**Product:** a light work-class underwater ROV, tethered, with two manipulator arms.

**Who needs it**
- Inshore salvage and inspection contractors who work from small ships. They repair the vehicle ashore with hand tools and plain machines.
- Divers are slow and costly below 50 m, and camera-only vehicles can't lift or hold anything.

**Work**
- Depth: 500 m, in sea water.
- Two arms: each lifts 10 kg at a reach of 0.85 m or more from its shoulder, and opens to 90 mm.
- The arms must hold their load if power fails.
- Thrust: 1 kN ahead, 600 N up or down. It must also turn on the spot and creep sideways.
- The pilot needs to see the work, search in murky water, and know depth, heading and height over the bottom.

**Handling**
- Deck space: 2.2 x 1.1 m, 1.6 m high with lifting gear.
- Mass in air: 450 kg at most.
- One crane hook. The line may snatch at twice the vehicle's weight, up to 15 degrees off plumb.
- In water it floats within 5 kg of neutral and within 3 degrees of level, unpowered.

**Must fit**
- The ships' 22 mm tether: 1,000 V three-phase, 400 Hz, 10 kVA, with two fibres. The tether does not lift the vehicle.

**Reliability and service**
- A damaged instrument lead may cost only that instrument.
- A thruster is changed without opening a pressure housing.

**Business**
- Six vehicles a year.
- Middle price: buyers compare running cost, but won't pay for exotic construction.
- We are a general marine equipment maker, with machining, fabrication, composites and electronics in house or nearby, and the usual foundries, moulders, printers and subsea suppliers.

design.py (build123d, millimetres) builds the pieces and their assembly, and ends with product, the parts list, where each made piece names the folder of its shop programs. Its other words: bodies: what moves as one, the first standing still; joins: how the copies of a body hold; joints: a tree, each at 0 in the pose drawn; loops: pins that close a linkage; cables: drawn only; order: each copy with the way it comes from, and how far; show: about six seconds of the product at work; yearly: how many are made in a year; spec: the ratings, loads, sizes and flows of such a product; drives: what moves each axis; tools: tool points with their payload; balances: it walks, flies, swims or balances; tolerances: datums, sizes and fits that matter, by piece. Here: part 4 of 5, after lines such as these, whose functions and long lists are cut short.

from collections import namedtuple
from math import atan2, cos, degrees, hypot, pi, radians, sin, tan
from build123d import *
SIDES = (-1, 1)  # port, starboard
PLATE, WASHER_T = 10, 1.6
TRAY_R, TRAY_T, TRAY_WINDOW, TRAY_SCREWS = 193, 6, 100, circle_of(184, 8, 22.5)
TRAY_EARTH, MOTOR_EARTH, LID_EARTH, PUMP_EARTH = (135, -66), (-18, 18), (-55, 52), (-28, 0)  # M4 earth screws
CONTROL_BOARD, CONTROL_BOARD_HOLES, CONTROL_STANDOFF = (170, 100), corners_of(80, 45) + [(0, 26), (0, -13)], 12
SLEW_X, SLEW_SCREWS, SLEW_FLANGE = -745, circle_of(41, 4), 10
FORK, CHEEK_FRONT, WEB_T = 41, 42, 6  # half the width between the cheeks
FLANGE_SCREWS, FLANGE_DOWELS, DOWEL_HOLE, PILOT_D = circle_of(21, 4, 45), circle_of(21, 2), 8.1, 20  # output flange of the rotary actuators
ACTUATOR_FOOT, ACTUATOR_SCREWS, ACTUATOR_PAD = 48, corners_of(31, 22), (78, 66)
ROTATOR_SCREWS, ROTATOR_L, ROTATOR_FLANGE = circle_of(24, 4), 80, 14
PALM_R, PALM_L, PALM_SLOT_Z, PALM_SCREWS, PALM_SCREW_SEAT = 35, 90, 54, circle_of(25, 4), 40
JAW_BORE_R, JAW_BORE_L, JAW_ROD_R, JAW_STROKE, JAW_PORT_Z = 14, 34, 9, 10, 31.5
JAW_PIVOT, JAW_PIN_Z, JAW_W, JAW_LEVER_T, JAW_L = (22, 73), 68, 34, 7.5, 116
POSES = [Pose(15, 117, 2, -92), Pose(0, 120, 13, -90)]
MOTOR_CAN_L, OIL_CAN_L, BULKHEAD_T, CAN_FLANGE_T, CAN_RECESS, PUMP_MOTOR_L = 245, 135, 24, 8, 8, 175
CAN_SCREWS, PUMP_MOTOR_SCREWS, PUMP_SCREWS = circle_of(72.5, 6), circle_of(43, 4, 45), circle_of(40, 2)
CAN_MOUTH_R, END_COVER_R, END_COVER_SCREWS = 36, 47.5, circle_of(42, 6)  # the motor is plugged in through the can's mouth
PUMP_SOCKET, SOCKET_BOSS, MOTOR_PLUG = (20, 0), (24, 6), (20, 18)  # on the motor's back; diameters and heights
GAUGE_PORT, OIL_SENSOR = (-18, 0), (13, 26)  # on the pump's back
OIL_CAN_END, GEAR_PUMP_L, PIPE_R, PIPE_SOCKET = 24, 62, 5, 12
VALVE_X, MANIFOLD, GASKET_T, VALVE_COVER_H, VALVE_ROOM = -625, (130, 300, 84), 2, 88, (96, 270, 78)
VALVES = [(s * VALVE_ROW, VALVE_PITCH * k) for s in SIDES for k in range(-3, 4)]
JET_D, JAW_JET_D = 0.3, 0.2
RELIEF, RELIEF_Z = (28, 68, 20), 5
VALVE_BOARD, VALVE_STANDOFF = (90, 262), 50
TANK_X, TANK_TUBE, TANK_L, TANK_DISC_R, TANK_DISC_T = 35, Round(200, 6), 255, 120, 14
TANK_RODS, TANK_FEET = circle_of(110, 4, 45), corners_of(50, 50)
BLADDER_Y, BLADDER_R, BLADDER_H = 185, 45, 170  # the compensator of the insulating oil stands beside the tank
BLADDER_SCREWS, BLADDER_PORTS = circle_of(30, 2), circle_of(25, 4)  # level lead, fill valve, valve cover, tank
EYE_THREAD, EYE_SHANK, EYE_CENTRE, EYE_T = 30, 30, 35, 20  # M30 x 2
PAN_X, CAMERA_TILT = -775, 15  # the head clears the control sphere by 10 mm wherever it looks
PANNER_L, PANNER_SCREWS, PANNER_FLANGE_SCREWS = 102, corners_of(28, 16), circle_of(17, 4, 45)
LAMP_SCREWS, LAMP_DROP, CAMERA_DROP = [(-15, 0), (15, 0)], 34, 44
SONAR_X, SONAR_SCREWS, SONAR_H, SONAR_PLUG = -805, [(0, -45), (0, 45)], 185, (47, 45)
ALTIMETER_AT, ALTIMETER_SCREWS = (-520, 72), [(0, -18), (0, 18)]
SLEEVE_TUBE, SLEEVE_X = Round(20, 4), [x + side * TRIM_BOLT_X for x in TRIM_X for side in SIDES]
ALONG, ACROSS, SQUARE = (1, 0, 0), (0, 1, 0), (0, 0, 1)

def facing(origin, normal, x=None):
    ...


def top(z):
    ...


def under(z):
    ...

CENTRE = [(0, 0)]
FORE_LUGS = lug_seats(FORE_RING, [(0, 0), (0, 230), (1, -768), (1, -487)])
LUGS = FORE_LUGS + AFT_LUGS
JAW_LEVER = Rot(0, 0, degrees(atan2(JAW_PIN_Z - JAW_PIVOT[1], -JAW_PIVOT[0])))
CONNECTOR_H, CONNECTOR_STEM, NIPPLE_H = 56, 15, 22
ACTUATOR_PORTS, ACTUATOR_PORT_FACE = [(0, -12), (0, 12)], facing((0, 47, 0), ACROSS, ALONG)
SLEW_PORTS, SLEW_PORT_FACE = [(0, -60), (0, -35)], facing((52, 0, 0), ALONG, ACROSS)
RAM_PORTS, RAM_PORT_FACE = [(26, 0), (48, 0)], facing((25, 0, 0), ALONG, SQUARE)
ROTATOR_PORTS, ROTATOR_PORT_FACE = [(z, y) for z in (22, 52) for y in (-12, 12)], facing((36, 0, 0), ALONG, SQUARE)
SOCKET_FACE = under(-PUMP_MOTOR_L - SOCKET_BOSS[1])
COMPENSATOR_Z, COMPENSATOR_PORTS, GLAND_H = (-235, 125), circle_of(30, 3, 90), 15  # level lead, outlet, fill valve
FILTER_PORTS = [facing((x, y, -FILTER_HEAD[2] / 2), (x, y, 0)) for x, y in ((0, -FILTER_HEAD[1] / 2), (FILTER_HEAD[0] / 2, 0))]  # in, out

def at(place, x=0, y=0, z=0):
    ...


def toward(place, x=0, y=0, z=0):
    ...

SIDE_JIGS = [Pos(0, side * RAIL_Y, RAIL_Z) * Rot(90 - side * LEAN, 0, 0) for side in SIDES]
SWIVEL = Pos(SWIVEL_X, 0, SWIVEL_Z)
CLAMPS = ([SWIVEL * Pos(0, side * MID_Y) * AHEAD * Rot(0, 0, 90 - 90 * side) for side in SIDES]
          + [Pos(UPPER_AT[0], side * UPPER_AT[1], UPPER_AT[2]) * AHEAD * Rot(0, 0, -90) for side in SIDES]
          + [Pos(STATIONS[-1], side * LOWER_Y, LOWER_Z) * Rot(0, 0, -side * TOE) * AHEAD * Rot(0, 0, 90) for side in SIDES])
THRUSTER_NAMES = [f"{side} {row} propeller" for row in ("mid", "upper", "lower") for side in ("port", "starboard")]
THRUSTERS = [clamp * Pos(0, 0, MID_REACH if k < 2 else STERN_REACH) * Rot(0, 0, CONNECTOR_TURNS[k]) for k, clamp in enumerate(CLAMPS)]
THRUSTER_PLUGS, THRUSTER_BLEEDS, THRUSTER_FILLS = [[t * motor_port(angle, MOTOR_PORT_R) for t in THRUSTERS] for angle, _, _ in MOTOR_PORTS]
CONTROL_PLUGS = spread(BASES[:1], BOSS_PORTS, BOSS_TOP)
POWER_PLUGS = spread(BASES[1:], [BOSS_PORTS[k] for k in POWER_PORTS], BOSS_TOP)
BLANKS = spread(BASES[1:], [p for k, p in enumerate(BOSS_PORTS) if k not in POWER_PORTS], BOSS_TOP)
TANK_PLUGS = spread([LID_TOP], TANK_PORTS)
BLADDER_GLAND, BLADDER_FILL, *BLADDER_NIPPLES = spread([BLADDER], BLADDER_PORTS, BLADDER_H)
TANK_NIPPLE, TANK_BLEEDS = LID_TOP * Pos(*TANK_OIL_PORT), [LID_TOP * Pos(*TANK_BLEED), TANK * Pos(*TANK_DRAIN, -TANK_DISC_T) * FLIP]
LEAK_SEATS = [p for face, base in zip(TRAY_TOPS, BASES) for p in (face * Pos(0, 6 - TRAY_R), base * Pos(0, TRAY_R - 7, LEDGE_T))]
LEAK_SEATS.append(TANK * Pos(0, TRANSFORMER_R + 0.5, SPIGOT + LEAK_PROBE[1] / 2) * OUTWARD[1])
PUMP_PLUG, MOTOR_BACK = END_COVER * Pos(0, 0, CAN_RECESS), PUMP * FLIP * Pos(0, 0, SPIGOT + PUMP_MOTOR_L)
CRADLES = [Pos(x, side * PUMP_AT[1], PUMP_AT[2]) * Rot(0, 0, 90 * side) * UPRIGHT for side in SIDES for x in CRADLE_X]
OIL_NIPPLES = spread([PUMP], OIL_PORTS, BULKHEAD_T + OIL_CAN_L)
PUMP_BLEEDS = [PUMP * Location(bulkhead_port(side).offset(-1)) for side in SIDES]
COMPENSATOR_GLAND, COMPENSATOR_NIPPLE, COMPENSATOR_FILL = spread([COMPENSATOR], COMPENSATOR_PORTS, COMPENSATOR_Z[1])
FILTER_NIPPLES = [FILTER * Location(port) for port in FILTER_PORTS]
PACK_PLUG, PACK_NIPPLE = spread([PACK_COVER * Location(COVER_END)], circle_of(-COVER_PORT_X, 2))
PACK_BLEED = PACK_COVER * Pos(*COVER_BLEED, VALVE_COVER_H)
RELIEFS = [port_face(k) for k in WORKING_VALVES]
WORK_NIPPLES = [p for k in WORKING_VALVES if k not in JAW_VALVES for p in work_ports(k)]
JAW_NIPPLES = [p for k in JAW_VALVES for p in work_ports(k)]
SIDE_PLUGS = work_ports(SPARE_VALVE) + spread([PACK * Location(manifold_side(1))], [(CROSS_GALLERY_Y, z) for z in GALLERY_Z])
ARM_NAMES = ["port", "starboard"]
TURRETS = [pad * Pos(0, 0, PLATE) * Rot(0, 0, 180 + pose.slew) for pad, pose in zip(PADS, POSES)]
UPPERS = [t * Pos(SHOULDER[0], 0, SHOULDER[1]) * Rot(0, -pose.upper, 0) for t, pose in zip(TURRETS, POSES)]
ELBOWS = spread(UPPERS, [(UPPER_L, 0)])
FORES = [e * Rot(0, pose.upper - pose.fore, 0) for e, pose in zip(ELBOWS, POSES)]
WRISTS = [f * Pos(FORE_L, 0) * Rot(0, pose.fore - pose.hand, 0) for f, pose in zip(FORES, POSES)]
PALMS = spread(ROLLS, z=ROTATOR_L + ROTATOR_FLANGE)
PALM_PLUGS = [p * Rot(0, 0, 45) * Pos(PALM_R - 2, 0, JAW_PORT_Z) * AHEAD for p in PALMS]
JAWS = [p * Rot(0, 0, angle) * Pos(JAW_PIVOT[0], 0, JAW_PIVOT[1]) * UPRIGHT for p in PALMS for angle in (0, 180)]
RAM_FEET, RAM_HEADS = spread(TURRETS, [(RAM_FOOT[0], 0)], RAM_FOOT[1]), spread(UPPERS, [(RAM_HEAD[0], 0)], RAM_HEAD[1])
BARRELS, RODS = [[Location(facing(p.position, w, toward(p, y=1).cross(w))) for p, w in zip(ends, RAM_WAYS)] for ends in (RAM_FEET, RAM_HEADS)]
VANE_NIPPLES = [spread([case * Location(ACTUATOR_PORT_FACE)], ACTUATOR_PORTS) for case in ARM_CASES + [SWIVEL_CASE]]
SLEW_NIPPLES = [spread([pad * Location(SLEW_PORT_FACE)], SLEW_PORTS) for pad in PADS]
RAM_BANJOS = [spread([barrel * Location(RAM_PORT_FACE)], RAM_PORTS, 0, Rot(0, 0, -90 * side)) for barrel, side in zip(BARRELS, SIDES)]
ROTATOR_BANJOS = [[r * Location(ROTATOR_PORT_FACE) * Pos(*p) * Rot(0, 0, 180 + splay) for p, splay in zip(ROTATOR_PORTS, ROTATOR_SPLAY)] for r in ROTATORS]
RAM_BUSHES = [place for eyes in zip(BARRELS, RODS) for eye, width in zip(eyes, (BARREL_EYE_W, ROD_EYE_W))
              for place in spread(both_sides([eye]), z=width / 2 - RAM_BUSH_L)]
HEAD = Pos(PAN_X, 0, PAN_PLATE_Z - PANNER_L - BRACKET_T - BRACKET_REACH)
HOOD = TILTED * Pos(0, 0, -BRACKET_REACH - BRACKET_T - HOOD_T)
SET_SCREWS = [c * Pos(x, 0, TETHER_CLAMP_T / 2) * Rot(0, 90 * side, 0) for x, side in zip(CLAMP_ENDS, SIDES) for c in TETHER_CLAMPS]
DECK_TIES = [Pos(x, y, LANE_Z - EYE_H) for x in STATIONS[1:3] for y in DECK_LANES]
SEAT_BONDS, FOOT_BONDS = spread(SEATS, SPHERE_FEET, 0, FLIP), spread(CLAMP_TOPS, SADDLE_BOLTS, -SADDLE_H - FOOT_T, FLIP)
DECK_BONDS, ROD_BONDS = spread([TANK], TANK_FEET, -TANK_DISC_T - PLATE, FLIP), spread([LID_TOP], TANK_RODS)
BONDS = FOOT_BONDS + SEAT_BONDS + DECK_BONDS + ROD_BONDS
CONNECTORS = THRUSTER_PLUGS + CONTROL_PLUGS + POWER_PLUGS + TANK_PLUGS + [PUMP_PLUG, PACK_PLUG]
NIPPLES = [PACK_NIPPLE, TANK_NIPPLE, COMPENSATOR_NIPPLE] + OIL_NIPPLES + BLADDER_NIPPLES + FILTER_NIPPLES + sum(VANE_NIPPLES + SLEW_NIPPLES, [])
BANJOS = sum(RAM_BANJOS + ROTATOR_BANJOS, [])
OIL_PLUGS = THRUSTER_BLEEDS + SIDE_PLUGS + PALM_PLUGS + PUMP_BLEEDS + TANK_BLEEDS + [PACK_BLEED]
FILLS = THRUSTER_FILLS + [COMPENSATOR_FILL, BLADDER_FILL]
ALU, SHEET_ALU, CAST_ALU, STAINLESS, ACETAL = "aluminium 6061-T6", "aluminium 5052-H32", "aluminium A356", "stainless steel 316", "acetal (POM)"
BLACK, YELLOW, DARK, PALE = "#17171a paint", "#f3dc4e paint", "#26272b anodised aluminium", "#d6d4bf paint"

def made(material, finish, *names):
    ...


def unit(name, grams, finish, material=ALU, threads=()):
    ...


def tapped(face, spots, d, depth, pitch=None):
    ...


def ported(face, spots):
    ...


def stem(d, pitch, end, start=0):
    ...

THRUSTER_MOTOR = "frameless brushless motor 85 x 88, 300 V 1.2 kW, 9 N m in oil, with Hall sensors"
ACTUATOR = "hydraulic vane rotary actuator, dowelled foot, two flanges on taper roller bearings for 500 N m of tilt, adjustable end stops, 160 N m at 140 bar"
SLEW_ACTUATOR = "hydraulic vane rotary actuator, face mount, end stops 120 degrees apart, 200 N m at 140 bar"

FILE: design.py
RAM = "hydraulic cylinder 25/14 x 100, cross-tube ends, transfer pipe to the gland, 140 bar"
ROTATOR = "hydraulic gerotor motor with flange shaft and two-way rotary union, 30 N m"
PANNER = "subsea worm gearmotor actuator 24 V 15 W, 10 N m, RS-485, with potentiometer"
STANDARD = {
    "ISO4762 M3x8": ["Board screw"], "ISO4762 M4x10": ["Module screw", "Earth screw", "Retainer screw"],
    "ISO4762 M5x30": ["Swivel sensor screw"], "ISO4762 M4x20": ["Duct screw"], "ISO4762 M4x25": ["Nose screw"], "ISO4762 M4x55": ["Cap screw"],
    "ISO4762 M5x12": ["Bracket screw", "Pin screw"], "ISO4762 M5x16": ["Tray screw", "Web screw"], "ISO4762 M5x40": ["Can screw"], "ISO4762 M5x50": ["Palm screw"],
    "ISO4762 M5x20": ["Guide screw"], "ISO4762 M5x45": ["Guide bolt"], "ISO4762 M6x12": ["Lamp screw"], "ISO4762 M6x16": ["Strap screw", "Panner screw"],
    "ISO4762 M6x20": ["Foot screw", "Pump screw", "Manifold screw", "Camera screw", "Sensor screw", "Filter screw", "Compensator screw"],
    "ISO4762 M6x25": ["Wrist screw", "Rotator screw"],
    "ISO4762 M6x30": ["Shelf screw"], "ISO4762 M6x60": ["Pump motor screw"], "ISO4762 M6x75": ["Post screw"], "ISO4762 M6x100": ["Cover screw"],
    "ISO4762 M8x25": ["Flange screw", "Slew screw", "Tank screw", "Saddle screw"], "ISO4762 M8x30": ["Turret screw"],
    "ISO4762 M8x45": ["Sphere screw", "Seat screw"], "ISO4762 M6x40": ["Clamp screw"], "ISO4762 M12x200": ["Transformer screw"],
    "ISO4017 M10x35": ["Float bolt"], "ISO4017 M10x40": ["Anode bolt"], "ISO4017 M10x110": ["Keel bolt"], "ISO4017 M16x90": ["Lift bolt"],
    "ISO7040 M8": ["Tie nut"], "ISO7040 M10": ["Probe nut", "Trim nut", "Propeller nut"], "ISO7040 M16": ["Lift nut"],
    "ISO4026 M6x8": ["Set screw"], "ISO7089 M6": ["Cover washer", "Clamp washer"], "ISO7089 M10": ["Float washer"],
    "ISO4762 M4x16": ["End cover screw"], "ROD M8x295": ["Tie rod"],
    "ISO4026 M4x10": ["Foot set screw", "Head set screw", "Jaw set screw"], "ISO4026 M8x12": ["Stem screw"],
    "ISO2338 8x24": ["Sphere dowel"], "ISO2338 8x30": ["Shelf dowel"], "ISO2338 8x50": ["Jaw pin"],
    "ISO2338 12x80": ["Ram foot pin"], "ISO2338 12x100": ["Ram head pin"],
    "BEARING 6203": ["Main bearing outer", "Main bearing inner"], "BEARING 6001": ["Tail bearing outer", "Tail bearing inner"],
    "ORING 3x1.5": ["Port O-ring"], "ORING 7x1.5": ["Pipe O-ring"], "ORING 24x2.5": ["Piston O-ring", "Palm O-ring"],
    "ORING 68x2.5": ["End cover O-ring"], "ORING 82x2.5": ["Motor O-ring"], "ORING 114x2.5": ["Can O-ring"],
    "ORING 185x3": ["Tank O-ring"], "ORING 397x4": ["Sphere O-ring"],
}
PIECES = {
    **made(ALU, BLACK, "Keel", "Deck cross", "Rail", "Bow tube", "Skid post", "Skid", "Gusset", "Diagonal", "Lower strut", "Upper strut", "Aft strut",
           "Fore ring half", "Aft ring half", "Top cross", "Tower post", "Lift beam", "Sphere post", "Pylon", "Float lug", "Arm pad", "Valve deck", "Tank deck",
           "Sphere seat", "Swivel shelf", "Pan plate", "Cradle", "Thruster foot", "Lift socket", "Swivel flange", "Swivel tube", "Keel sleeve", "Probe lug",
           "Anode boss"),
    **made(ALU, DARK, "Motor tube", "Motor nose", "Motor support", "Motor cap", "Turret", "Arm cheek", "Forearm", "Wrist cheek", "Wrist block", "Palm", "Jaw",
           "Hose guide", "Spring plate", "Manifold", "Valve cover", "Tank base", "Tank tube", "Tank lid", "Clamp saddle", "Clamp cap"),
    **made(ALU, "#70767a anodised aluminium", "Arm web"),
    **made(ALU, "#b4af92 anodised aluminium", "Pump bulkhead", "Motor can", "Oil can", "End cover"),
    **made(ALU, "aluminium", "Control tray", "Power tray", "Float insert", "Tether clamp", "Bearing retainer", "Transformer disc"),
    **made(SHEET_ALU, PALE, "Head bracket", "Camera hood"),
    **made(CAST_ALU, YELLOW, "Sphere base", "Sphere cover"),
    # The foam is closed-cell, cross-linked PVC of 300 kg/m3, a subsea grade that crushes at 7.5 MPa; 500 m is 5.0 MPa. Mass and trim are worked out for it
    **made("foam", YELLOW, "Fore float", "Aft float"),
    **made("foam", BLACK, "Fore belly", "Aft belly"),
    **made(STAINLESS, "stainless steel", "Lift stem", "Eye bolt", "Motor shaft", "Propeller hub", "Shoulder pin", "Jaw piston", "Strap", "Pressure pipe"),
    **made("stainless spring steel 301", "stainless steel", "Oil spring"),
    **made(ACETAL, "black plastic", "Sphere pad", "Lamp post"),
    **made("rubber NBR", "black rubber", "Valve gasket", "Transformer pad"),
    **made("PA12", "#2a2a2c plastic", "Duct"),
    **made("PA12", "#c4ccd2 plastic", "Left propeller", "Right propeller"),
    **made("FR4", "green", "Control board", "Valve board"),
    **{name: {"bought": size, **({"material": STAINLESS, "finish": "stainless steel"} if size.startswith(("ISO", "ROD")) else {})}
       for size, names in STANDARD.items() for name in names},
    "Stator": unit(THRUSTER_MOTOR, 2100, "copper", "electrical steel M270-35A"),
    "Rotor": unit(THRUSTER_MOTOR, 820, "steel", "steel C45"),
    "Shaft circlip": {**unit("circlip DIN 471 17 x 1", 1, "blackened steel", "spring steel"), "flexible": True},
    "Propeller key": unit("parallel key DIN 6885 A 4 x 4 x 25, stainless", 3, "stainless steel", STAINLESS),
    "Cross pin": unit("centre-grooved pin ISO 8742 10 x 32, cold-drawn stainless", 20, "stainless steel", STAINLESS),
    "Float shim": unit("spacer ring 14.5 x 24 x 6, stainless", 14, "stainless steel", STAINLESS),
    "Float sleeve": unit("spacer sleeve 10.5 x 14 x 14, stainless", 8, "stainless steel", STAINLESS),
    "Duct washer": unit("large washer ISO 7093 4.3 x 12 x 1, stainless", 0.8, "stainless steel", STAINLESS),
    "Propeller washer": unit("large washer ISO 7093 10.5 x 30 x 2.5, stainless", 12, "stainless steel", STAINLESS),
    "Shaft seal": unit("rubber-bellows mechanical face seal 16 x 28 x 20, carbon face, stainless spring", 20, "black rubber", "rubber NBR"),
    "Seal seat": unit("ceramic seal seat 17 x 30 x 7 in a rubber cup, 0.3 oversize", 10, "white plastic", "rubber NBR"),
    "Rod seal": unit("fabric-backed U-cup rod seal 18 x 24 x 4, 250 bar", 1, "black rubber", "rubber NBR"),
    "Rod wiper": unit("snap-in rod wiper 18 x 24 x 3.8/5.8, 90 Shore A", 1, "black rubber", "rubber NBR"),
    "Diaphragm": unit("rolling diaphragm 72 x 54 x 30, flange 83", 18, "black rubber", "rubber NBR"),
    "Connector": unit("keyed subsea bulkhead connector M16 x 1.5 with plug, locking sleeve and O-ring", 90, "black rubber", STAINLESS, stem(16, 1.5, -CONNECTOR_STEM)),
    "Earth lug": unit("crimp ring terminal M4, tinned", 1, "zinc", "brass C360"),
    "Earth lock washer": unit("serrated lock washer DIN 6798 A 4.3, stainless", 0.15, "stainless steel", STAINLESS),
    "Bond washer": unit("serrated lock washer DIN 6798 A 8.4, stainless", 0.8, "stainless steel", STAINLESS),
    "Blanking plug": unit("sealing screw plug M16 x 1.5", 24, "stainless steel", STAINLESS, stem(16, 1.5, -8)),
    "Vent valve": unit("subsea pressure relief and vacuum test valve M16 x 1.5 with O-ring, opens outward at 0.35 bar", 55, "stainless steel", STAINLESS,
                       stem(16, 1.5, -CONNECTOR_STEM)),
    "Oil plug": unit("sealing screw plug M8 x 1", 7, "stainless steel", STAINLESS, stem(8, 1, -8)),
    "Hose nipple": unit("swaged hose nipple M8 x 1, DN4, with swivel and seal", 14, "stainless steel", STAINLESS, stem(8, 1, -8)),
    **{name: unit(f"hollow-bolt hose nipple M8 x 1, DN4, with seal and a screened {jet} mm orifice in its tip", 21, "stainless steel", STAINLESS,
                  stem(8, 1, -RELIEF[2] - 8, -RELIEF[2])) for name, jet in (("Metering nipple", JET_D), ("Jaw nipple", JAW_JET_D))},
    "Relief valve": unit("twin port relief valve with anti-cavitation checks, 160 bar, 5 l/min, banjo mounted, with three face seals", 130, DARK),
    "Banjo": unit("swaged banjo hose end with hollow bolt M8 x 1 and seals", 25, "stainless steel", STAINLESS, stem(8, 1, -8)),
    "Fill valve": unit("self-sealing oil fill coupling M8 x 1 with check valve and cap", 15, "stainless steel", STAINLESS, stem(8, 1, -8)),
    "Gallery plug": unit("sealing screw plug M12 x 1", 14, "stainless steel", STAINLESS, stem(12, 1, -8)),
    "Feed nipple": unit("swaged hose nipple M12 x 1, DN4, with swivel and seal", 24, "stainless steel", STAINLESS, stem(12, 1, -8)),
    "Short standoff": unit("hex spacer M3 x 12, male-female", 2, "brass", "brass C360", stem(3, 0.5, -5) + tapped(top(CONTROL_STANDOFF), CENTRE, 3, 8)),
    "Long standoff": unit("hex spacer M3 x 50, male-female", 10, "brass", "brass C360", stem(3, 0.5, -5) + tapped(top(VALVE_STANDOFF), CENTRE, 3, 8)),
    "Shoulder bush": unit("flanged polymer bush 20 x 23 x 16.5, flange 30 x 1.5, oversize for an H7 seat", 3, "#d8cf9a plastic", ACETAL),
    "Actuator case": unit(ACTUATOR, 1300, "#55575a anodised aluminium", ALU, tapped(facing((ACTUATOR_FOOT, 0, 0), ALONG, ACROSS), ACTUATOR_SCREWS, 6, 14)
                          + ported(ACTUATOR_PORT_FACE, ACTUATOR_PORTS)),
    "Actuator shaft": unit(ACTUATOR, 1100, "stainless steel", STAINLESS, tapped(top(FORK), FLANGE_SCREWS, 8, 18) + tapped(under(-FORK), FLANGE_SCREWS, 8, 18)),
    "Slew case": unit(SLEW_ACTUATOR, 1700, DARK, ALU, tapped(top(0), SLEW_SCREWS, 8, 18) + ported(SLEW_PORT_FACE, SLEW_PORTS)),
    "Slew shaft": unit(SLEW_ACTUATOR, 1500, "stainless steel", STAINLESS, tapped(top(PLATE + SLEW_FLANGE), FLANGE_SCREWS, 8, 18)),
    "Ram barrel": unit(RAM, 750, "#8a5430 paint", STAINLESS, ported(RAM_PORT_FACE, RAM_PORTS)),
    "Ram rod": unit(RAM, 430, "chrome", STAINLESS),
    "Ram bush": unit("polymer sleeve bush 12 x 14 x 20, oversize for an H7 seat", 1.1, "#d8cf9a plastic", ACETAL),
    "Rotator case": unit(ROTATOR, 1000, "#55575a anodised aluminium", ALU, tapped(under(0), ROTATOR_SCREWS, 6, 14) + ported(ROTATOR_PORT_FACE, ROTATOR_PORTS)),
    "Rotator shaft": unit(ROTATOR, 650, "stainless steel", STAINLESS, tapped(top(ROTATOR_L + ROTATOR_FLANGE), PALM_SCREWS, 5, 12)),
    "Pump motor": unit("oil-immersed brushless motor 110 x 175, 300 V 1.1 kW, 3.5 N m, with Hall sensors and a keyed 12-pole socket", 7500, "grey paint", "steel C45",
                       tapped(top(0), PUMP_MOTOR_SCREWS, 6, 15) + tapped(under(-PUMP_MOTOR_L), [PUMP_EARTH], 4, 12) + tapped(SOCKET_FACE, [PUMP_SOCKET], 16, 9, 1)),
    "Motor plug": unit("keyed 12-pole angled plug 400 V 10 A with a coupling ring M16 x 1", 15, "black plastic", "PBT-GF30 V0", stem(16, 1, -8)),

    "Gear pump": unit("gear pump 1.3 cc, 500 to 3,000 rpm, with strainer, 150 bar relief valve, gauge port and plug-in rear outlet", 900, "aluminium", ALU,
                      ported(top(GEAR_PUMP_L), [GAUGE_PORT])),
    "Oil sensor": unit("oil-immersed pressure and temperature sensor M8 x 1, 250 bar, 5 V", 25, "stainless steel", STAINLESS, stem(8, 1, -8)),
    "Coupling": unit("jaw coupling for two 14 mm shafts with flats, 32 x 36", 70, "aluminium"),
    "Compensator": unit("spring-loaded oil compensator 2.7 l, 0.5 bar, with level sensor", 6200, "black plastic", ACETAL,
                        ported(top(COMPENSATOR_Z[1]), COMPENSATOR_PORTS[1:])),
    "Tank compensator": unit("spring-loaded oil compensator 0.5 l, 0.5 bar, with level sensor and relief valve", 1400, "black plastic", ALU,
                             ported(top(BLADDER_H), BLADDER_PORTS[1:]) + tapped(under(0), BLADDER_SCREWS, 6, 14)),
    "Oil filter": unit("return line filter 10 l/min, 10 micron water-absorbing element, with bypass", 450, DARK, ALU,
                       tapped(top(0), ALTIMETER_SCREWS, 6, 11) + [t for port in FILTER_PORTS for t in ported(port, CENTRE)]),
    "Strap liner": unit("self-adhesive neoprene strip 12 x 3 x 210, 50 Shore A", 10, "black rubber", "rubber CR"),
    "Valve": unit("4/3 solenoid cartridge valve with seals and load checks, 24 V 5 W, 210 bar", 260, "blackened steel", "steel C45", stem(20, 1.5, -10)),
    "Transformer": unit("oil-cooled toroidal transformer stack with potted centre, three-phase 400 Hz, 1000/220 V 10 kVA", 26000, "copper", "electrical steel M270-35A"),
    "Rectifier": unit("three-phase bridge rectifier module 800 V 60 A with fuses", 300, "black plastic", "PBT-GF30 V0"),
    "Motor drive": unit("brushless servo drive 300 V 10 A, 20 A peak, RS-485, two analogue inputs, with fuse", 330, "#30507a paint"),
    "Converter": unit("isolated DC/DC converter 300 V to 24 V 600 W with input fuse and 15 A output fuse", 300, "aluminium"),
    "Contactor": unit("sealed DC contactor 450 V 80 A, coil 24 V 3 W", 220, "black plastic", "PBT-GF30 V0"),
    "Precharge relay": unit("precharge relay 450 V 10 A with a 100 ohm resistor, coil 24 V 1 W", 150, "black plastic", "PBT-GF30 V0"),
    "Insulation monitor": unit("insulation monitor for unearthed DC to 500 V, 24 V 2 W, RS-485", 140, "grey plastic", "PBT-GF30 V0"),
    "Input module": unit("input module for leak probes and level sensors, six channels, 24 V 1 W, RS-485", 90, "grey plastic", "PBT-GF30 V0"),
    "Sensor barrier": unit("isolated signal barrier for one level sensor, 24 V 1 W, with fuse", 60, "grey plastic", "PBT-GF30 V0"),
    "Swivel ring": unit("sealed magnetic code ring 84 x 93 x 10", 55, "black plastic", STAINLESS),
    "Swivel sensor": unit("potted subsea absolute encoder head, 0.1 degree, 24 V 1 W, RS-485", 40, "black plastic"),
    "Multiplexer": unit("fibre-optic video and serial multiplexer 24 V 8 W", 220, "aluminium"),
    "Leak probe": unit("self-adhesive leak probe with two electrodes", 2, "white plastic", "ABS"),
    "Attitude sensor": unit("heading and attitude sensor 24 V 1 W", 150, "#c8641e paint"),
    "Panner case": unit(PANNER, 1100, PALE, ALU, tapped(under(0), PANNER_SCREWS, 6, 14)),
    "Panner shaft": unit(PANNER, 300, "stainless steel", STAINLESS, tapped(top(PANNER_L), PANNER_FLANGE_SCREWS, 5, 7.6)),
    "Camera": unit("subsea colour zoom camera 24 V 6 W", 1100, "#b9b7a4 paint", ALU, tapped(top(0), PANNER_SCREWS, 6, 14)),
    "Lamp": unit("subsea LED lamp 24 V 30 W, water-cooled", 380, "#6b6046 anodised aluminium", ALU, tapped(top(0), LAMP_SCREWS, 6, 14)),
    "Sonar": unit("scanning sonar 24 V 10 W", 1800, "black plastic", ALU, tapped(under(0), SONAR_SCREWS, 6, 14)),
    "Altimeter": unit("echo altimeter 500 kHz, 24 V 2 W", 550, "black plastic", ALU, tapped(top(0), ALTIMETER_SCREWS, 6, 14)),
    "Depth probe": unit("depth and temperature probe 60 bar, 24 V", 180, "#e4e2d4 paint", STAINLESS, stem(10, 1.5, 24)),
    "Termination": unit("potted tether termination for 22 mm cable", 1700, "#d9d2b0 paint", STAINLESS),
    "Tether boot": unit("moulded neoprene cable boot 32 x 40 x 61 for a 12 mm lead", 45, "black rubber", "rubber CR"),
    "Tether guard": unit("moulded polyurethane strain relief for 22 mm cable, 35 degree elbow", 60, "#e9d040 plastic", "TPU"),
    "Eye shim": unit("laminated peel shim 31 x 44 x 1.5 in leaves of 0.05, stainless", 6, "stainless steel", STAINLESS),
    "Trim weight": unit("lead trim weight 200 x 90 x 35", 7040, "dark grey paint", "lead"),
    "Deck tie": {**unit("cable tie 7.6 x 150 with cross saddle", 3, "black plastic", "PA6"), "flexible": True},
    "Swivel tie": {**unit("cable tie 7.6 x 300 with cross saddle", 4, "black plastic", "PA6"), "flexible": True},
    "Cable clip": unit("bonded cable clip for 10 mm", 1, "black plastic", "PA6"),
    "Anode": unit("zinc anode 110 x 50 x 22 with a cast-in steel core", 790, "zinc", "zinc"),
}
PIECES["Tank base"]["threads"] = tapped(top(0), TANK_RODS, 8, TANK_DISC_T)
PIECES["Eye bolt"]["threads"] = stem(EYE_THREAD, 2, -EYE_SHANK)


def n(name, *numbers):
    return [f"{name}-{i}" for i in numbers]


def of(name, k, count=1):
    """The k-th set of so many copies, counted from 0."""
    return n(name, *range(k * count + 1, (k + 1) * count + 1))


def among(name, places, some):
    return [f"{name}-{i + 1}" for i, place in enumerate(places) if any(place is p for p in some)]


FITTINGS = {"Hose nipple": NIPPLES, "Metering nipple": WORK_NIPPLES, "Jaw nipple": JAW_NIPPLES, "Banjo": BANJOS, "Oil plug": OIL_PLUGS, "Fill valve": FILLS}


def fittings(*some):
    return [copy for name, places in FITTINGS.items() for copy in among(name, places, some)]


def joined(how, firsts, seconds):
    """Joins two lists of copies, sharing out the longer over the shorter."""
    count = max(len(firsts), len(seconds))
    return [[firsts[i * len(firsts) // count], seconds[i * len(seconds) // count], how] for i in range(count)]


# ---- What moves
PROPELLERS = [f"{hand} propeller-{row}" for row in (1, 2, 3) for hand in ("Left", "Right")]


def thruster_body(k):
    singles = ["Motor tube", "Motor nose", "Motor support", "Motor cap", "Stator", "Tail bearing outer", "Bearing retainer", "Seal seat", "Diaphragm",
               "Spring plate", "Oil spring", "Oil plug", "Fill valve", "Connector", "Duct", "Clamp saddle", "Clamp cap", "Thruster foot"]
    fours = ["Cap screw", "Retainer screw", "Nose screw", "Duct washer", "Duct screw", "Clamp screw", "Clamp washer", "Saddle screw", "Bond washer"]
    sets = {"Main bearing outer": 2, "Motor O-ring": 2, **dict.fromkeys(fours, 4)}
    return members(k, *singles, **sets) + earth(k)


def earth(k):
    return members(k, "Earth lock washer", "Earth lug", "Earth screw")


def members(k, *singles, **sets):
    return [c for name, count in {**dict.fromkeys(singles, 1), **sets}.items() for c in of(name, k, count)]


def joint(name, on, moves, place, axis, travel=None, kind="hinge", **words):
    return {"name": name, "type": kind, "on": on, "moves": moves, "at": place.position, "axis": toward(place, *axis), **({"range": travel} if travel else {}), **words}


def drive(name, by, rated, peak, speed, holds=True):
    return {"joint": name, "by": by, "rated": rated, "peak": peak, "speed": speed, "brake": holds}


BODIES = {
    "frame": ["Keel-1"],
    "swivel": n("Actuator shaft", 5) + of("Flange screw", 4, 8) + [c for name in ("flange", "tube", "tie") for c in n(f"Swivel {name}", 1, 2)]
    + ["Swivel ring-1"] + thruster_body(0) + thruster_body(1),
    "pan": ["Panner shaft-1", "Head bracket-1", "Panner case-2"] + of("Bracket screw", 0, 4) + of("Panner screw", 1, 4),
    "tilt": ["Panner shaft-2", "Head bracket-2", "Camera hood-1", "Camera-1"] + of("Bracket screw", 1, 4) + members(0, **{"Camera screw": 4, "Lamp": 2, "Lamp screw": 4}),
}
RAISE = (0, -1, 0)
JOINTS = [joint("thruster swivel", "frame", "swivel", SWIVEL, ACROSS, [-90, 90]),
          joint("camera pan", "frame", "pan", HEAD, SQUARE, [-150, 150]),
          joint("camera tilt", "pan", "tilt", HEAD, ACROSS, [CAMERA_TILT - 90, CAMERA_TILT + 90])]
MOTORS = [drive("thruster swivel", ["Actuator case-5", "Actuator shaft-5"], 160, 160, 30),
          drive("camera pan", ["Panner case-1", "Panner shaft-1"], 10, 14, 20),
          drive("camera tilt", ["Panner case-2", "Panner shaft-2"], 10, 14, 20)]
LOOPS = []
for k, name in enumerate(THRUSTER_NAMES):
    BODIES[name] = [PROPELLERS[k]] + members(k, "Motor shaft", "Rotor", "Tail bearing inner", "Shaft circlip", "Propeller key", "Propeller hub",
                                             "Propeller washer", "Propeller nut", "Shaft seal", **{"Main bearing inner": 2})
    JOINTS.append(joint(name, "swivel" if k < 2 else "frame", name, THRUSTERS[k], SQUARE))
    MOTORS.append(drive(name, members(k, "Stator", "Rotor"), 9, 18, 6600, False))  # 400 N at 1,100 rpm
for k, (s, pose) in enumerate(zip(ARM_NAMES, POSES)):
    BODIES |= {
        f"{s} turret": members(k, "Turret", "Slew shaft", "Ram foot pin", "Foot set screw", **{"Turret screw": 4, "Shoulder bush": 2}),
        f"{s} upper arm": members(k, "Arm web", "Ram head pin", "Hose guide",
                                  **{"Arm cheek": 2, "Head set screw": 2, "Guide screw": 2, "Web screw": 4, "Shoulder pin": 2, "Pin screw": 4})
        + members(2 * k, "Actuator shaft", **{"Flange screw": 8}),
        f"{s} barrel": of("Ram barrel", k) + of("Ram bush", 2 * k, 2) + fittings(*RAM_BANJOS[k]),
        f"{s} rod": of("Ram rod", k) + of("Ram bush", 2 * k + 1, 2),
        f"{s} forearm": members(k, "Forearm", **{"Actuator case": 2, "Foot screw": 8, "Guide bolt": 2}) + of("Hose guide", k + 2)
        + fittings(*VANE_NIPPLES[2 * k], *VANE_NIPPLES[2 * k + 1]),
        f"{s} wrist": members(k, "Wrist block", "Rotator case", **{"Wrist cheek": 2, "Wrist screw": 4, "Rotator screw": 4})
        + members(2 * k + 1, "Actuator shaft", **{"Flange screw": 8}) + fittings(*ROTATOR_BANJOS[k]),
        f"{s} hand": members(k, "Palm", "Rotator shaft", "Palm O-ring", "Port O-ring", "Rod seal", "Rod wiper",
                             **{"Palm screw": 4, "Jaw pin": 2, "Jaw set screw": 2}) + fittings(PALM_PLUGS[k]),
        f"{s} piston": members(k, "Jaw piston", "Piston O-ring", "Cross pin"),
    }
    # The stowed arm unfolds before it works; slewed right inboard, it passes the camera hood with the upper arm at 47 degrees or lower
    shoulder, elbow, pitch = {f"{s} shoulder": 47 - pose.upper}, {f"{s} elbow": 70}, {f"{s} wrist pitch": 85}
    JOINTS += [  # the pilot works the arms by rate and by sight; the vane actuators' stops are set to these ranges
        joint(f"{s} slew", "frame", f"{s} turret", TURRETS[k], SQUARE, [-60 - pose.slew, 60 - pose.slew], after=shoulder | elbow | pitch),
        joint(f"{s} shoulder", f"{s} turret", f"{s} upper arm", UPPERS[k], RAISE, [10 - pose.upper, 120 - pose.upper], after=pitch),
        joint(f"{s} ram foot", f"{s} turret", f"{s} barrel", RAM_FEET[k], RAISE),
        joint(f"{s} ram", f"{s} barrel", f"{s} rod", BARRELS[k], SQUARE, kind="slide"),
        joint(f"{s} elbow", f"{s} upper arm", f"{s} forearm", ELBOWS[k], RAISE, [a + pose.upper - pose.fore for a in (-120, 10)], after=shoulder | pitch),
        joint(f"{s} wrist pitch", f"{s} forearm", f"{s} wrist", WRISTS[k], RAISE, [a + pose.fore - pose.hand for a in (-105, 45)], after=shoulder | elbow),
        joint(f"{s} wrist roll", f"{s} wrist", f"{s} hand", PALMS[k], SQUARE),
        joint(f"{s} grip", f"{s} hand", f"{s} piston", PALMS[k], SQUARE, [0, JAW_STROKE], "slide"),
    ]
    for i in (0, 1):
        jaw = f"{s} jaw {i + 1}"
        BODIES[jaw] = of("Jaw", 2 * k + i)
        JOINTS.append(joint(jaw, f"{s} hand", jaw, JAWS[2 * k + i], SQUARE))
        LOOPS.append({"between": [jaw, f"{s} piston"], "type": "slot", "at": at(PALMS[k], z=JAW_PIN_Z), "axis": toward(PALMS[k], y=1),
                      "along": toward(JAWS[2 * k + i] * JAW_LEVER, x=1)})
    LOOPS.append({"between": [f"{s} rod", f"{s} upper arm"], "at": RAM_HEADS[k].position, "axis": toward(UPPERS[k], y=1)})
    MOTORS += [
        drive(f"{s} slew", members(k, "Slew case", "Slew shaft"), 200, 200, 20),
        drive(f"{s} shoulder", members(k, "Ram barrel", "Ram rod"), 180, 180, 20),  # 6.9 kN on 26 mm when stowed; on 47 mm at full reach
        drive(f"{s} elbow", members(2 * k, "Actuator case", "Actuator shaft"), 160, 160, 25),
        drive(f"{s} wrist pitch", members(2 * k + 1, "Actuator case", "Actuator shaft"), 160, 160, 30),
        drive(f"{s} wrist roll", members(k, "Rotator case", "Rotator shaft"), 30, 30, 120),
        drive(f"{s} grip", members(k, "Palm", "Jaw piston"), 5000, 5000, 5),  # 540 N at the jaws, which open 105 mm
    ]

# ---- Joins. The frame is TIG welded in a jig and then painted. Screws are A4-70; those without a lock nut, and the eye bolt, get thread locker.
# The thrusters' clamp screws take 4 N m, and then hold 4 kN along the motor. The duct screws take 1 N m (13 MPa on the nylon), the propeller nuts 12 N m
RAILS, SKIDS, FORE_HALVES, AFT_HALVES = [n(name, 1, 2) for name in ("Rail", "Skid", "Fore ring half", "Aft ring half")]
WELDS = [
    (of("Deck cross", 0, 4) + of("Keel sleeve", 0, len(SLEEVE_X)) + n("Anode boss", 1, 2), ["Keel-1"]),
    (of("Deck cross", 0, 4), RAILS[:1]), (of("Deck cross", 0, 4), RAILS[1:]),
    (RAILS + SKIDS + n("Gusset", 1, 2) + n("Arm pad", 1, 2) + ["Keel-1", "Probe lug-1"], ["Bow tube-1"]),
    (of("Skid post", 0, 8), RAILS), (of("Skid post", 0, 8), SKIDS), (SKIDS, RAILS), (n("Gusset", 1, 2), SKIDS),
    *[(n(name, 1, 2), RAILS) for name in ("Diagonal", "Lower strut", "Aft strut")],
    *[(n(name, 1, 2), n("Diagonal", 1, 2)) for name in ("Lower strut", "Upper strut", "Fore ring half")],
    (n("Upper strut", 1, 2), FORE_HALVES), (n("Aft strut", 1, 2), AFT_HALVES), (RAILS, AFT_HALVES),
    (FORE_HALVES[:1], FORE_HALVES[1:]), (AFT_HALVES[:1], AFT_HALVES[1:]), (FORE_HALVES + AFT_HALVES, n("Top cross", 1, 2)),
    (FORE_HALVES + AFT_HALVES + n("Tower post", 1, 2) + ["Lift socket-1"], ["Lift beam-1"]),
    (n("Tower post", 1, 2) + ["Sphere post-1", "Sphere seat-2", "Valve deck-1", "Tank deck-1"], ["Keel-1"]),
    (["Sphere seat-1"], ["Sphere post-1"]), (["Swivel shelf-1"], n("Tower post", 1, 2)), (["Pan plate-1"], ["Top cross-1"]),
    (n("Pylon", 1, 2), ["Top cross-2"]), (n("Thruster foot", 3, 4), n("Pylon", 1, 2)), (n("Thruster foot", 5, 6), ["Deck cross-4"]),
    (of("Cradle", 0, 4), RAILS), (n("Swivel flange", 1, 2), n("Swivel tube", 1, 2)), (n("Thruster foot", 1, 2), n("Swivel tube", 1, 2)),
    *[(of("Float lug", i), [(FORE_HALVES if lug.position.X < 0 else AFT_HALVES)[lug.position.Y >= 0]]) for i, lug in enumerate(LUGS)],
]
JOINS = [j for pair in WELDS for j in joined("weld", *pair)]
JOINS += [[f"Float insert-{i + 1}", "Fore float-1" if lug.position.X < 0 else "Aft float-1", "glue"] for i, lug in enumerate(LUGS)]
for how, first, firsts, second, seconds in [
    ("glue", "Stator", 6, "Motor tube", 6), ("glue", "Rotor", 6, "Motor shaft", 6), ("press", "Main bearing inner", 12, "Motor shaft", 6),
    ("press", "Tail bearing inner", 6, "Motor shaft", 6), ("press", "Seal seat", 6, "Motor nose", 6),
    ("press", "Shaft seal", 6, "Motor shaft", 6), ("snap", "Shaft circlip", 6, "Motor shaft", 6),
    ("press", "Sphere dowel", 4, "Sphere base", 2), ("press", "Shoulder bush", 4, "Turret", 2),
    ("press", "Cross pin", 2, "Jaw piston", 2), ("glue", "Spring plate", 6, "Diaphragm", 6),
    ("tie", "Swivel tie", 2, "Swivel tube", 2), ("glue", "Strap liner", 4, "Strap", 4),
]:
    JOINS += joined(how, of(first, 0, firsts), of(second, 0, seconds))
JOINS += joined("press", n("Shelf dowel", 1, 2), ["Actuator case-5"])
JOINS += joined("press", of("Ram bush", 0, len(RAM_BUSHES)), [eye for k in (0, 1) for eye in members(k, "Ram barrel", "Ram rod")])
JOINS += joined("tie", of("Deck tie", 0, len(DECK_TIES)), n("Deck cross", 2, 3))
JOINS += joined("glue", of("Leak probe", 0, len(LEAK_SEATS)), ["Control tray-1", "Sphere base-1", "Power tray-1", "Sphere base-2", "Tank base-1"])
JOINS += joined("glue", ["Swivel ring-1", "Fore belly-1", "Aft belly-1"], ["Swivel flange-2", "Fore float-1", "Aft float-1"])
JOINS += joined("glue", ["Tether boot-1", "Tether guard-1"], ["Termination-1"]) + joined("glue", of("Propeller hub", 0, len(PROPELLERS)), PROPELLERS)
JOINS += joined("glue", of("Cable clip", 0, 6), ["Tower post-2", "Sphere cover-2", "Sphere base-2"])

# ---- Order of assembly
ABOVE, BELOW, FORE, AFT, PORT, STARBOARD = [Vector(v) for v in ((0, 0, 1), (0, 0, -1), (-1, 0, 0), (1, 0, 0), (0, -1, 0), (0, 1, 0))]


def put(names, direction=None, travel=60):
    return {"put": names, **({"from": direction, "travel": travel} if direction is not None else {})}


def each(names, directions, travel=60):
    return [put([name], direction, travel) for name, direction in zip(names, directions)]


def group(name, *steps):
    return {"group": name, "steps": list(steps)}


def screw_in(*places):
    return [put(fittings(place), toward(place, z=1), 20) for place in places]


def frame_steps():
    sides, ups = (PORT, STARBOARD), [toward(jig, y=1) for jig in SIDE_JIGS]
    steps = [put(["Keel-1"]), put(of("Keel sleeve", 0, len(SLEEVE_X)) + n("Anode boss", 1, 2), STARBOARD), put(of("Deck cross", 0, 4), STARBOARD, 450),
             put(n("Tower post", 1, 2) + ["Sphere post-1", "Sphere seat-2", "Valve deck-1", "Tank deck-1"], ABOVE),
             put(["Swivel shelf-1"], PORT, 80), put(["Sphere seat-1", "Lift beam-1"] + n("Thruster foot", 5, 6), ABOVE), put(["Lift socket-1"], ABOVE, 90),
             *each(RAILS, sides), put(["Bow tube-1"], FORE, 120)]
    for k, up in enumerate(ups):
        steps += [put(of("Skid post", k, 4), -up), put(of("Skid", k), (AFT - up).normalized(), 400), put(of("Gusset", k), sides[k]),
                  put(members(k, "Diagonal", "Aft strut"), up), {"put": of("Lower strut", k), "path": [FORE * 90, up * 25, sides[k] * 200]},
                  put(of("Upper strut", k), up)]
    steps += [put(n("Arm pad", 1, 2), ABOVE), *[put(of("Cradle", k, 2), (ABOVE - side).normalized(), 120) for k, side in enumerate(sides)],
              group("fore ring", put(["Top cross-1"]), put(["Pan plate-1"], BELOW), *each(FORE_HALVES, sides)), put(["@fore ring"], ABOVE),
              group("aft ring", put(["Top cross-2"]), put(n("Pylon", 1, 2), BELOW), put(n("Thruster foot", 3, 4), BELOW), *each(AFT_HALVES, sides)),
              put(["@aft ring"], ABOVE, 120), put(of("Float lug", 0, len(LUGS)), ABOVE), put(["Probe lug-1"], FORE)]
    return steps + [group(f"swivel arm {k + 1}", put(of("Swivel tube", k)), put(of("Swivel flange", k), -side), put(of("Thruster foot", k), side))
                    for k, side in enumerate(sides)]


def thruster_steps(k):
    z, x, up = toward(THRUSTERS[k], z=1), toward(THRUSTERS[k], x=1), toward(CLAMPS[k], y=1)
    shaft, nose, tail, cap, propeller = [f"{part} {k + 1}" for part in ("shaft", "nose", "tail", "cap", "propeller")]
    return [
        group(propeller, put([PROPELLERS[k]]), put(of("Propeller hub", k), -z)),
        group(shaft, put(of("Motor shaft", k)), *[put(members(2 * k + i, "Main bearing outer", "Main bearing inner"), z, 130) for i in (0, 1)],
              put(of("Shaft circlip", k), z, 110), put(of("Shaft seal", k), z, 110), put(of("Bearing retainer", k), -z, 130), put(of("Rotor", k), -z, 120),
              put(members(k, "Tail bearing outer", "Tail bearing inner"), -z)),
        group(nose, put(of("Motor nose", k)), put(of("Seal seat", k), -z, 70), put([f"@{shaft}"], -z, 140), put(of("Retainer screw", k, 4), -z, 130),
              put(of("Motor O-ring", 2 * k), -z, 130)),
        group(tail, put(of("Motor support", k)), put(of("Motor O-ring", 2 * k + 1), z), put(of("Connector", k), x),
              *screw_in(THRUSTER_BLEEDS[k], THRUSTER_FILLS[k]), *each(earth(k), [-z] * 3)),
        group(cap, put(of("Motor cap", k)), *each(members(k, "Oil spring", "Spring plate", "Diaphragm"), [z] * 3)),
        group(f"thruster {k + 1}", put(of("Motor tube", k)), put(of("Stator", k), z, 120), put([f"@{nose}"], z, 140), put([f"@{tail}"], -z),
              put([f"@{cap}"], -z), put(of("Cap screw", k, 4), -z, 100), put(of("Nose screw", k, 4), z, 130),
              put(of("Duct", k), z, 110), put(of("Duct washer", k, 4), z, 130), put(of("Duct screw", k, 4), z, 130),
              put(of("Propeller key", k), x, 40), put([f"@{propeller}"], z, 80), put(of("Propeller washer", k), z), put(of("Propeller nut", k), z),
              put(of("Clamp saddle", k), -up), put(of("Clamp cap", k), up), put(of("Clamp washer", k, 4), up), put(of("Clamp screw", k, 4), up)),
    ]


def mount_thruster(k):
    up = toward(CLAMPS[k], y=1)
    steps = thruster_steps(k) + [{"put": [f"@thruster {k + 1}"], "path": [up * 400] if k < 2 else [up * 30, AFT * 480]}]
    for name in ("Bond washer", "Saddle screw"):
        four = of(name, k, 4)
        if k < 2:  # they pass ahead of the swivel tube and behind it
            steps += [{"put": four[i::2], "path": [-up * 90, way * 8, ABOVE * 400]} for i, way in enumerate((AFT, FORE))]
        else:
            steps.append(put(four, -up, 40))
    return steps


def sphere_steps(k):
    if k == 0:
        tray = [put(["Control tray-1"]), put(["Multiplexer-1", "Attitude sensor-1"], STARBOARD), put(of("Short standoff", 0, 6), PORT),
                put(["Control board-1", "Leak probe-1"], PORT), put(of("Board screw", 0, 6), PORT)]
    else:
        tray = [put(["Power tray-1"]), put(["Converter-1", "Contactor-1", "Insulation monitor-1", "Precharge relay-1", "Input module-1"], STARBOARD),
                put(n("Sensor barrier", 1, 2), STARBOARD), put(of("Module screw", 4, 6) + n("Module screw", 31, 32, 33, 34), STARBOARD),
                put(of("Motor drive", 0, 7) + ["Leak probe-3"], PORT), put(of("Module screw", 0, 14), PORT)]
    plugs = among("Connector", CONNECTORS, (CONTROL_PLUGS, POWER_PLUGS)[k]) + of("Blanking plug", 0, k * len(BLANKS))
    return [
        group(f"tray {k + 1}", *tray, put(of("Module screw", 7 + k, 2) + of("Module screw", 9 + k, 2), STARBOARD), *each(earth(6 + k), [STARBOARD] * 3, 80)),
        group(f"cover {k + 1}", put(of("Sphere cover", k)), put(of("Sphere O-ring", k), STARBOARD)),
        group(f"sphere {k + 1}", put(of("Sphere base", k)), put(of("Vent valve", k), STARBOARD), put(plugs, STARBOARD), put(of("Sphere dowel", k, 2), PORT),
              {"put": of("Leak probe", 2 * k + 1), "path": [STARBOARD * 5, ABOVE * 40, PORT * 80]},
              put([f"@tray {k + 1}"], PORT, 80), put(of("Tray screw", k, len(TRAY_SCREWS)), PORT), put([f"@cover {k + 1}"], PORT, 80),
              put(of("Sphere screw", k, 8), STARBOARD, 130)),
        put(of("Sphere pad", k), ABOVE),
        {"put": [f"@sphere {k + 1}"], "path": [ABOVE * 108, AFT * 700] if k else [FORE * 112, ABOVE * 600]},
        put(among("Bond washer", BONDS, SEAT_BONDS[4 * k:4 * k + 4]), BELOW), put(of("Seat screw", k, 4), BELOW),
    ]


def tank_steps():
    return [
        group("tank lid", put(["Tank lid-1"]), put(["Tank O-ring-2", "Rectifier-1"], BELOW), put(of("Module screw", 11, 2), BELOW), *each(earth(8), [BELOW] * 3),
              put(among("Connector", CONNECTORS, TANK_PLUGS) + fittings(TANK_NIPPLE, TANK_BLEEDS[0]), ABOVE), *each(earth(10), [ABOVE] * 3)),
        group("tank", put(["Tank base-1"]), put(["Tank O-ring-1", "Leak probe-5"], ABOVE), *screw_in(TANK_BLEEDS[1]), *each(earth(11), [ABOVE] * 3),
              *each(["Transformer pad-1", "Transformer-1", "Transformer pad-2", "Transformer disc-1"], [ABOVE] * 4), put(["Transformer screw-1"], ABOVE, 220),
              put(["Tank tube-1"], ABOVE, 230), put(of("Tie rod", 0, 4), ABOVE), put(["@tank lid"], ABOVE, 80),
              put(among("Bond washer", BONDS, ROD_BONDS), ABOVE), put(of("Tie nut", 0, 4), ABOVE)),
        {"put": ["@tank"], "path": [ABOVE * 10, PORT * 105, ABOVE * 34, PORT * 520]}, put(among("Bond washer", BONDS, DECK_BONDS), BELOW),
        put(of("Tank screw", 0, 4), BELOW), *each(earth(12), [ABOVE] * 3),
        put(["Tank compensator-1"], ABOVE), put(n("Compensator screw", 1, 2), BELOW), *screw_in(BLADDER_FILL, *BLADDER_NIPPLES),
    ]


def hydraulic_steps():
    rows = [[p for p in WORK_NIPPLES + JAW_NIPPLES + SIDE_PLUGS + RELIEFS if side * (p.position.X - VALVE_X) > 0] for side in SIDES]
    fore, aft = [fittings(*row) for row in rows]
    reliefs = [put(among("Relief valve", RELIEFS, row), side) for row, side in zip(rows, (FORE, AFT))]
    return [
        group("pipe", put(["Pressure pipe-1"]), *each(n("Pipe O-ring", 1, 2), (FORE, AFT))),
        group("end cover", put(["End cover-1"]), put(["End cover O-ring-1"], AFT), put(among("Connector", CONNECTORS, [PUMP_PLUG]), FORE)),
        group("pump", put(["Pump bulkhead-1"]), *each(n("Can O-ring", 1, 2), (FORE, AFT)), put(["Pump motor-1"], FORE), put(of("Pump motor screw", 0, 4), AFT, 80),
              put(["Coupling-1"], AFT), put(["Gear pump-1"], AFT), put(n("Pump screw", 1, 2), AFT, 80), put(["Oil sensor-1"], AFT),
              put(["@pipe"], AFT), put(["Motor can-1"], FORE, 200), put(["Oil can-1"], AFT, 140), put(of("Can screw", 0, 6), FORE),
              *each([*earth(9), "Motor plug-1", "@end cover"], [FORE] * 5, 80), put(of("End cover screw", 0, len(END_COVER_SCREWS)), FORE),
              *screw_in(*OIL_NIPPLES, *PUMP_BLEEDS)),
        {"put": ["@pump"], "path": [ABOVE * 70, PORT * 250]}, {"put": ["Compensator-1"], "path": [ABOVE * 70, STARBOARD * 250]},
        *screw_in(COMPENSATOR_NIPPLE, COMPENSATOR_FILL),
        *[group(f"strap {k + 1}", put(of("Strap", k)), put(of("Strap liner", k), BELOW, 110)) for k in range(len(CRADLES))],
        *[{"put": names, "path": [ABOVE * 120, side * 280]} for k, side in enumerate((PORT, STARBOARD))
          for names in ([f"@strap {2 * k + 1}"], [f"@strap {2 * k + 2}"], of("Strap screw", k, 4))],
        group("pack cover", put(["Valve cover-1"]), put(among("Connector", CONNECTORS, [PACK_PLUG]), STARBOARD), *screw_in(PACK_NIPPLE, PACK_BLEED)),
        group("valve pack", put(["Manifold-1"]), put(of("Valve", 0, len(VALVES)), ABOVE), *reliefs, put(fore, FORE), put(aft, AFT),
              put(n("Feed nipple", 1, 2) + n("Gallery plug", 1, 2), PORT), put(n("Gallery plug", 3, 4, 5, 6), STARBOARD), put(of("Long standoff", 0, 6), ABOVE),
              put(["Valve board-1"], ABOVE), put(of("Board screw", 1, 6), ABOVE), put(["Valve gasket-1"], ABOVE, 70), put(["@pack cover"], ABOVE, 70),
              put(of("Cover washer", 0, 8), ABOVE), put(of("Cover screw", 0, 8), ABOVE, 110)),
        put(["@valve pack"], FORE, 550), put(of("Manifold screw", 0, 4), BELOW),
    ]


def arm_steps(k):
    s, y, x, z = ARM_NAMES[k], toward(UPPERS[k], y=1), toward(FORES[k], x=1), toward(PALMS[k], z=1)
    front, sides, across = toward(UPPERS[k], z=-1), (-y, y), toward(PALMS[k], y=1)

    def screws(name, first, count):
        return [put(of(name, first + i, count), side) for i, side in enumerate(sides)]

    return [
        group(f"{s} piston", put(of("Jaw piston", k)), put(of("Piston O-ring", k), z, 80)),
        group(f"{s} hand", put(of("Palm", k)), put(of("Rod seal", k), -z), put(of("Rod wiper", k), z),
              put([f"@{s} piston"], -z, 90), put(of("Port O-ring", k), -z), *screw_in(PALM_PLUGS[k])),
        group(f"{s} wrist", put(members(k, "Rotator case", "Rotator shaft")), put(of("Wrist block", k), -z), put(of("Rotator screw", k, 4), -z),
              put(of("Palm O-ring", k), z), put([f"@{s} hand"], z), put(of("Palm screw", k, 4), z, 110),
              *each(of("Jaw", k, 2), [toward(jaw * JAW_LEVER, x=-1) for jaw in JAWS[2 * k:]]), put(of("Jaw pin", k, 2), across, 70),
              put(of("Jaw set screw", k, 2), z), put(of("Cross pin", k), across)),
        group(f"{s} ram", put(members(k, "Ram barrel", "Ram rod")), *each(of("Ram bush", k, 4), [toward(p, z=1) for p in RAM_BUSHES[4 * k:]], 30)),
        group(f"{s} arm", put(of("Forearm", k)),
              put(members(2 * k, "Actuator case", "Actuator shaft"), -x), put(of("Foot screw", 2 * k, 4), x, 30),
              put(members(2 * k + 1, "Actuator case", "Actuator shaft"), x), put(of("Foot screw", 2 * k + 1, 4), -x, 30),
              put(of("Hose guide", k + 2), toward(FORES[k], z=1)), put(of("Guide bolt", k, 2), toward(FORES[k], z=-1)),
              *each(of("Wrist cheek", k, 2), sides), *screws("Flange screw", 4 * k + 2, 4),
              *each(of("Arm cheek", k, 2), sides), *screws("Flange screw", 4 * k, 4), put([f"@{s} ram"], front, 70),
              put(of("Ram head pin", k), y, 110), put(of("Head set screw", k, 2), -front), put(of("Arm web", k), front, 20), put(of("Web screw", k, 4), front, 25),
              put(of("Hose guide", k), -front), *screws("Guide screw", 2 * k, 1), put([f"@{s} wrist"], z), *screws("Wrist screw", 2 * k, 2)),
        {"put": members(k, "Slew case", "Slew shaft"), "path": [BELOW * 31, AFT * 65, PORT * SIDES[k] * 110, BELOW * 160]},
        put(of("Slew screw", k, 4), ABOVE), put(of("Turret", k), ABOVE),
        put(of("Turret screw", k, 4), ABOVE, 120), *each(of("Shoulder bush", k, 2), sides, 30),
        {"put": [f"@{s} arm"], "path": [ABOVE * 80, toward(TURRETS[k], x=1) * 480]},
        *each(of("Shoulder pin", k, 2), sides, 40), *screws("Pin screw", 2 * k, 2), put(of("Ram foot pin", k), -SIDES[k] * y, 90),
        put(of("Foot set screw", k), toward(TURRETS[k], x=1), 15),
        {"put": fittings(*SLEW_NIPPLES[k]), "path": [AFT * 20, BELOW * 150]},
        *screw_in(*RAM_BANJOS[k], *VANE_NIPPLES[2 * k], *VANE_NIPPLES[2 * k + 1], *ROTATOR_BANJOS[k]),
    ]


def sensor_steps():
    up = toward(HOOD, z=1)
    return [
        put(["Depth probe-1"], BELOW, 100), put(["Probe nut-1"], ABOVE, 18), put(["Sonar-1"], ABOVE),
        put(n("Sensor screw", 3, 4), BELOW), put(n("Lamp post", 1, 2), BELOW), put(n("Lamp", 3, 4), BELOW), put(of("Post screw", 0, 4), ABOVE, 90),
        group("hood", put(["Camera hood-1"]), put(["Camera-1"] + n("Lamp", 1, 2), -up, 100), put(of("Lamp screw", 0, 4), up), put(["Head bracket-2"], up),
              put(of("Camera screw", 0, 4), up)),
        put(["Panner case-1", "Panner shaft-1"], BELOW), put(of("Panner screw", 0, 4), ABOVE), put(["Head bracket-1"], BELOW), put(of("Bracket screw", 0, 4), BELOW),
        put(["Panner case-2", "Panner shaft-2"], FORE, 100), put(of("Panner screw", 1, 4), STARBOARD), put(["@hood"], toward(HOOD, x=-1), 200),
        put(of("Bracket screw", 1, 4), PORT),
    ]


def closing_steps():
    outward = [toward(lug, z=1) for lug in LUGS]
    inserts = each(of("Float insert", 0, len(LUGS)), outward, 80)
    return [
        {"put": of("Deck tie", 0, len(DECK_TIES)) + n("Swivel tie", 1, 2), "in_place": "tied"},
        *each(n("Cable clip", 1, 2), (PORT, STARBOARD)), put(n("Cable clip", 3, 4, 5, 6), AFT, 260),
        put(["Lift stem-1"], ABOVE, 90), put(["Lift bolt-1"], AFT, 92), put(["Lift nut-1"], FORE),
        group("termination", put(["Termination-1"]), *each(n("Tether clamp", 1, 2), [ABOVE] * 2, 200), put(["Tether guard-1"], ABOVE),
              put(["Tether boot-1"], BELOW, 70)),
        put(["@termination"], ABOVE, 320), *each(n("Stem screw", 1, 2) + n("Set screw", 1, 2), [toward(p, z=1) for p in SET_SCREWS]),
        *each(["Eye shim-1", "Eye bolt-1"], [ABOVE] * 2),
        group("fore float", put(["Fore float-1"]), put(["Fore belly-1"], BELOW), *inserts[:len(FORE_LUGS)]), put(["@fore float"], ABOVE, 170),
        group("aft float", put(["Aft float-1"]), put(["Aft belly-1"], BELOW), *inserts[len(FORE_LUGS):]), put(["@aft float"], ABOVE, 170),
        put(of("Float shim", 0, len(LUGS)), ABOVE, 130), *each(of("Float sleeve", 0, len(LUGS)), outward),
        *each(of("Float washer", 0, len(LUGS)), outward), *each(of("Float bolt", 0, len(LUGS)), outward),
    ]


ORDER = [
    *frame_steps(),
    put(n("Anode", 1, 3), PORT), put(n("Trim weight", 1, 2) + n("Anode", 2, 4), STARBOARD),
    put(of("Keel bolt", 0, len(SLEEVE_X)), PORT, 120), put(of("Trim nut", 0, len(SLEEVE_X)) + n("Anode bolt", 2, 4), STARBOARD),
    put(n("Anode bolt", 1, 3), PORT),
    put(["Actuator case-5", "Actuator shaft-5"], PORT, 120), put(n("Shelf dowel", 1, 2), BELOW), put(of("Shelf screw", 0, 4), BELOW),
    *screw_in(*VANE_NIPPLES[-1]), put(["Swivel sensor-1"], STARBOARD), put(n("Swivel sensor screw", 1, 2), STARBOARD),
    put(["Oil filter-1"], BELOW, 100), put(n("Filter screw", 1, 2), ABOVE), *screw_in(*FILTER_NIPPLES),
    put(["Altimeter-1"], BELOW, 100), put(n("Sensor screw", 1, 2), ABOVE),
    *mount_thruster(4), *mount_thruster(5), *sphere_steps(0), *sphere_steps(1), *tank_steps(), *hydraulic_steps(),
    put(["@swivel arm 1"], PORT), put(of("Flange screw", 8, 4), PORT, 200),
    group("coded arm", put(["@swivel arm 2"]), put(["Swivel ring-1"], PORT)), put(["@coded arm"], STARBOARD), put(of("Flange screw", 9, 4), STARBOARD, 200),
    *[step for k in range(4) for step in mount_thruster(k)],
    *sensor_steps(), *arm_steps(0), *arm_steps(1), *closing_steps(),
]

# ---- Electrics and hydraulics
# Rails:
#   1,000 V three-phase, 6 A: ship, tether, termination, transformer in the tank. Its breaker, insulation monitor and stop button are on the ship.
#   300 V DC, 28 A, to which the controller holds drives and converter together: rectifier in the tank, 80 A contactor in the power sphere,
#     seven motor drives. Each is limited to 4.2 A from the rail; its 8 A peak
#     flows in the motor's phases, at low speed. The precharge relay fills the drives through 100 ohm (3 A) before the contactor closes.
#     The converter and the vehicle's own insulation monitor lie ahead of the contactor; an earth fault drops it, and if the fault stays, the ship's breaker.
#   24 V DC, 10.5 A at most: converter, 15 A fuse, link cable (with the drives' bus and both relay coils), control board J1, a resettable fuse in each branch.
#   140 bar, up to 4 l/min: gear pump, pressure pipe, valve pack, two metered hoses to each actuator, back through the filter to the oil can.
#     The pump runs on demand: it stands while all valves are shut, and its drive otherwise holds 140 bar at the oil sensor by speed, from 500 rpm up.
#     Its 150 bar relief thus passes 0.3 l/min (75 W) with one function moving, none with two, and 0.65 l/min (160 W, 18 K over the sea) at a stall.
#     The large compensator is its reservoir. The controller stops the pump at low level, or when the sensor reads 70 C in the oil can.
#   Insulating oil: tank and valve cover, on a compensator of their own. Both oils stand 0.5 bar over the sea. They are filled at their compensators,
#     and bled at the plugs on top of pump, tank and cover; each thruster is filled through its valve, at 20 C, until a gauge in the
#     hole of its cap finds the spring plate 25 mm deep.
#   Earth: a core of the tether and of each power lead, on a lug in the tank, each sphere and each motor housing. Straps join the tank's lid and base
#     to the frame; the tube's ends are left bare, and are clamped between them.
# Loads:
#   six thrusters and the pump motor: a drive each, on the drives' bus; one lead carries the three phases and the Hall sensors.
#   oil sensor: by three poles of the pump motor's socket and lead to the analogue inputs of the pump's drive.
#   swivel and twelve arm functions: a 4/3 valve each, whose load checks are the brakes; coils on the valve board, which has an RS-485 port of its own.
#     Elbow and wrist still sink without power, since their vane actuators leak inside.
#   pan, tilt, camera, sonar, altimeter, depth probe, swivel encoder: fused 24 V and an RS-485 port of its own each, on the control board.
#     These ports bear their lead's 24 V and have their own 5 V converter, so a flooded or crushed lead takes only its own instrument away.
#     Every RS-485 socket of both boards has a two-way 24 V TVS array, which clamps below the 60 V that the transceivers bear.
#   attitude sensor (on the drives' bus) and multiplexer: fused 24 V from the control board.
#   four lamps, contactor and precharge relay: fused high-side switches on the control board; its watchdog drops both relays if telemetry is lost.
#   leak probes: those of the control sphere on the control board; those of the power sphere and the tank (by two cores of the 300 V lead)
#     on the input module, with both compensators' level sensors. Each of these two comes in through a fused, isolated barrier, so a flooded lead
#     takes only its own sensor away. Input module and insulation monitor hang on the drives' bus.
#   video: coax from the camera to the multiplexer, fibre from there.
BLACK_LEAD, YELLOW_LEAD, RED_LEAD, EARTH_LEAD = "black rubber", "#e9d040 rubber", "#b02820 rubber", "green rubber"


def lead(d, finish, *stations):
    """A cable along straight runs with bends of 3.5 diameters or more; a body's name among the corners says what carries those that follow."""
    corners, body = [], "frame"
    for station in stations:
        if isinstance(station, str):
            body = station
        else:
            corners.append((body, Vector(station)))
    runs = [b - a for (_, a), (_, b) in zip(corners, corners[1:])]
    halves = [0, *[tan(radians(a.get_angle(b)) / 2) for a, b in zip(runs, runs[1:])], 0]
    room = [(run.length - 1) / max(a + b, 0.001) for run, a, b in zip(runs, halves, halves[1:])]
    through = [[*corners[0], runs[0].normalized()]]
    for i, (body, corner) in enumerate(corners[1:-1]):
        back = max(0.4, halves[i + 1] * min(8 * d, room[i], room[i + 1]))
        come, go = runs[i].normalized(), runs[i + 1].normalized()
        through += [[body, corner - come * back, come], [body, corner + go * back, go]]
    return {"d": d, "finish": finish, "through": through + [[*corners[-1], runs[-1].normalized()]]}


def leave(place, run, start=CONNECTOR_H):
    """From the end of a plug or nipple, straight on."""
    return [at(place, z=start), at(place, z=start + run)]


def enter(place, run, start=CONNECTOR_H):
    return leave(place, run, start)[::-1]


def inside(place, run):
    return leave(place, -run, -CONNECTOR_STEM)
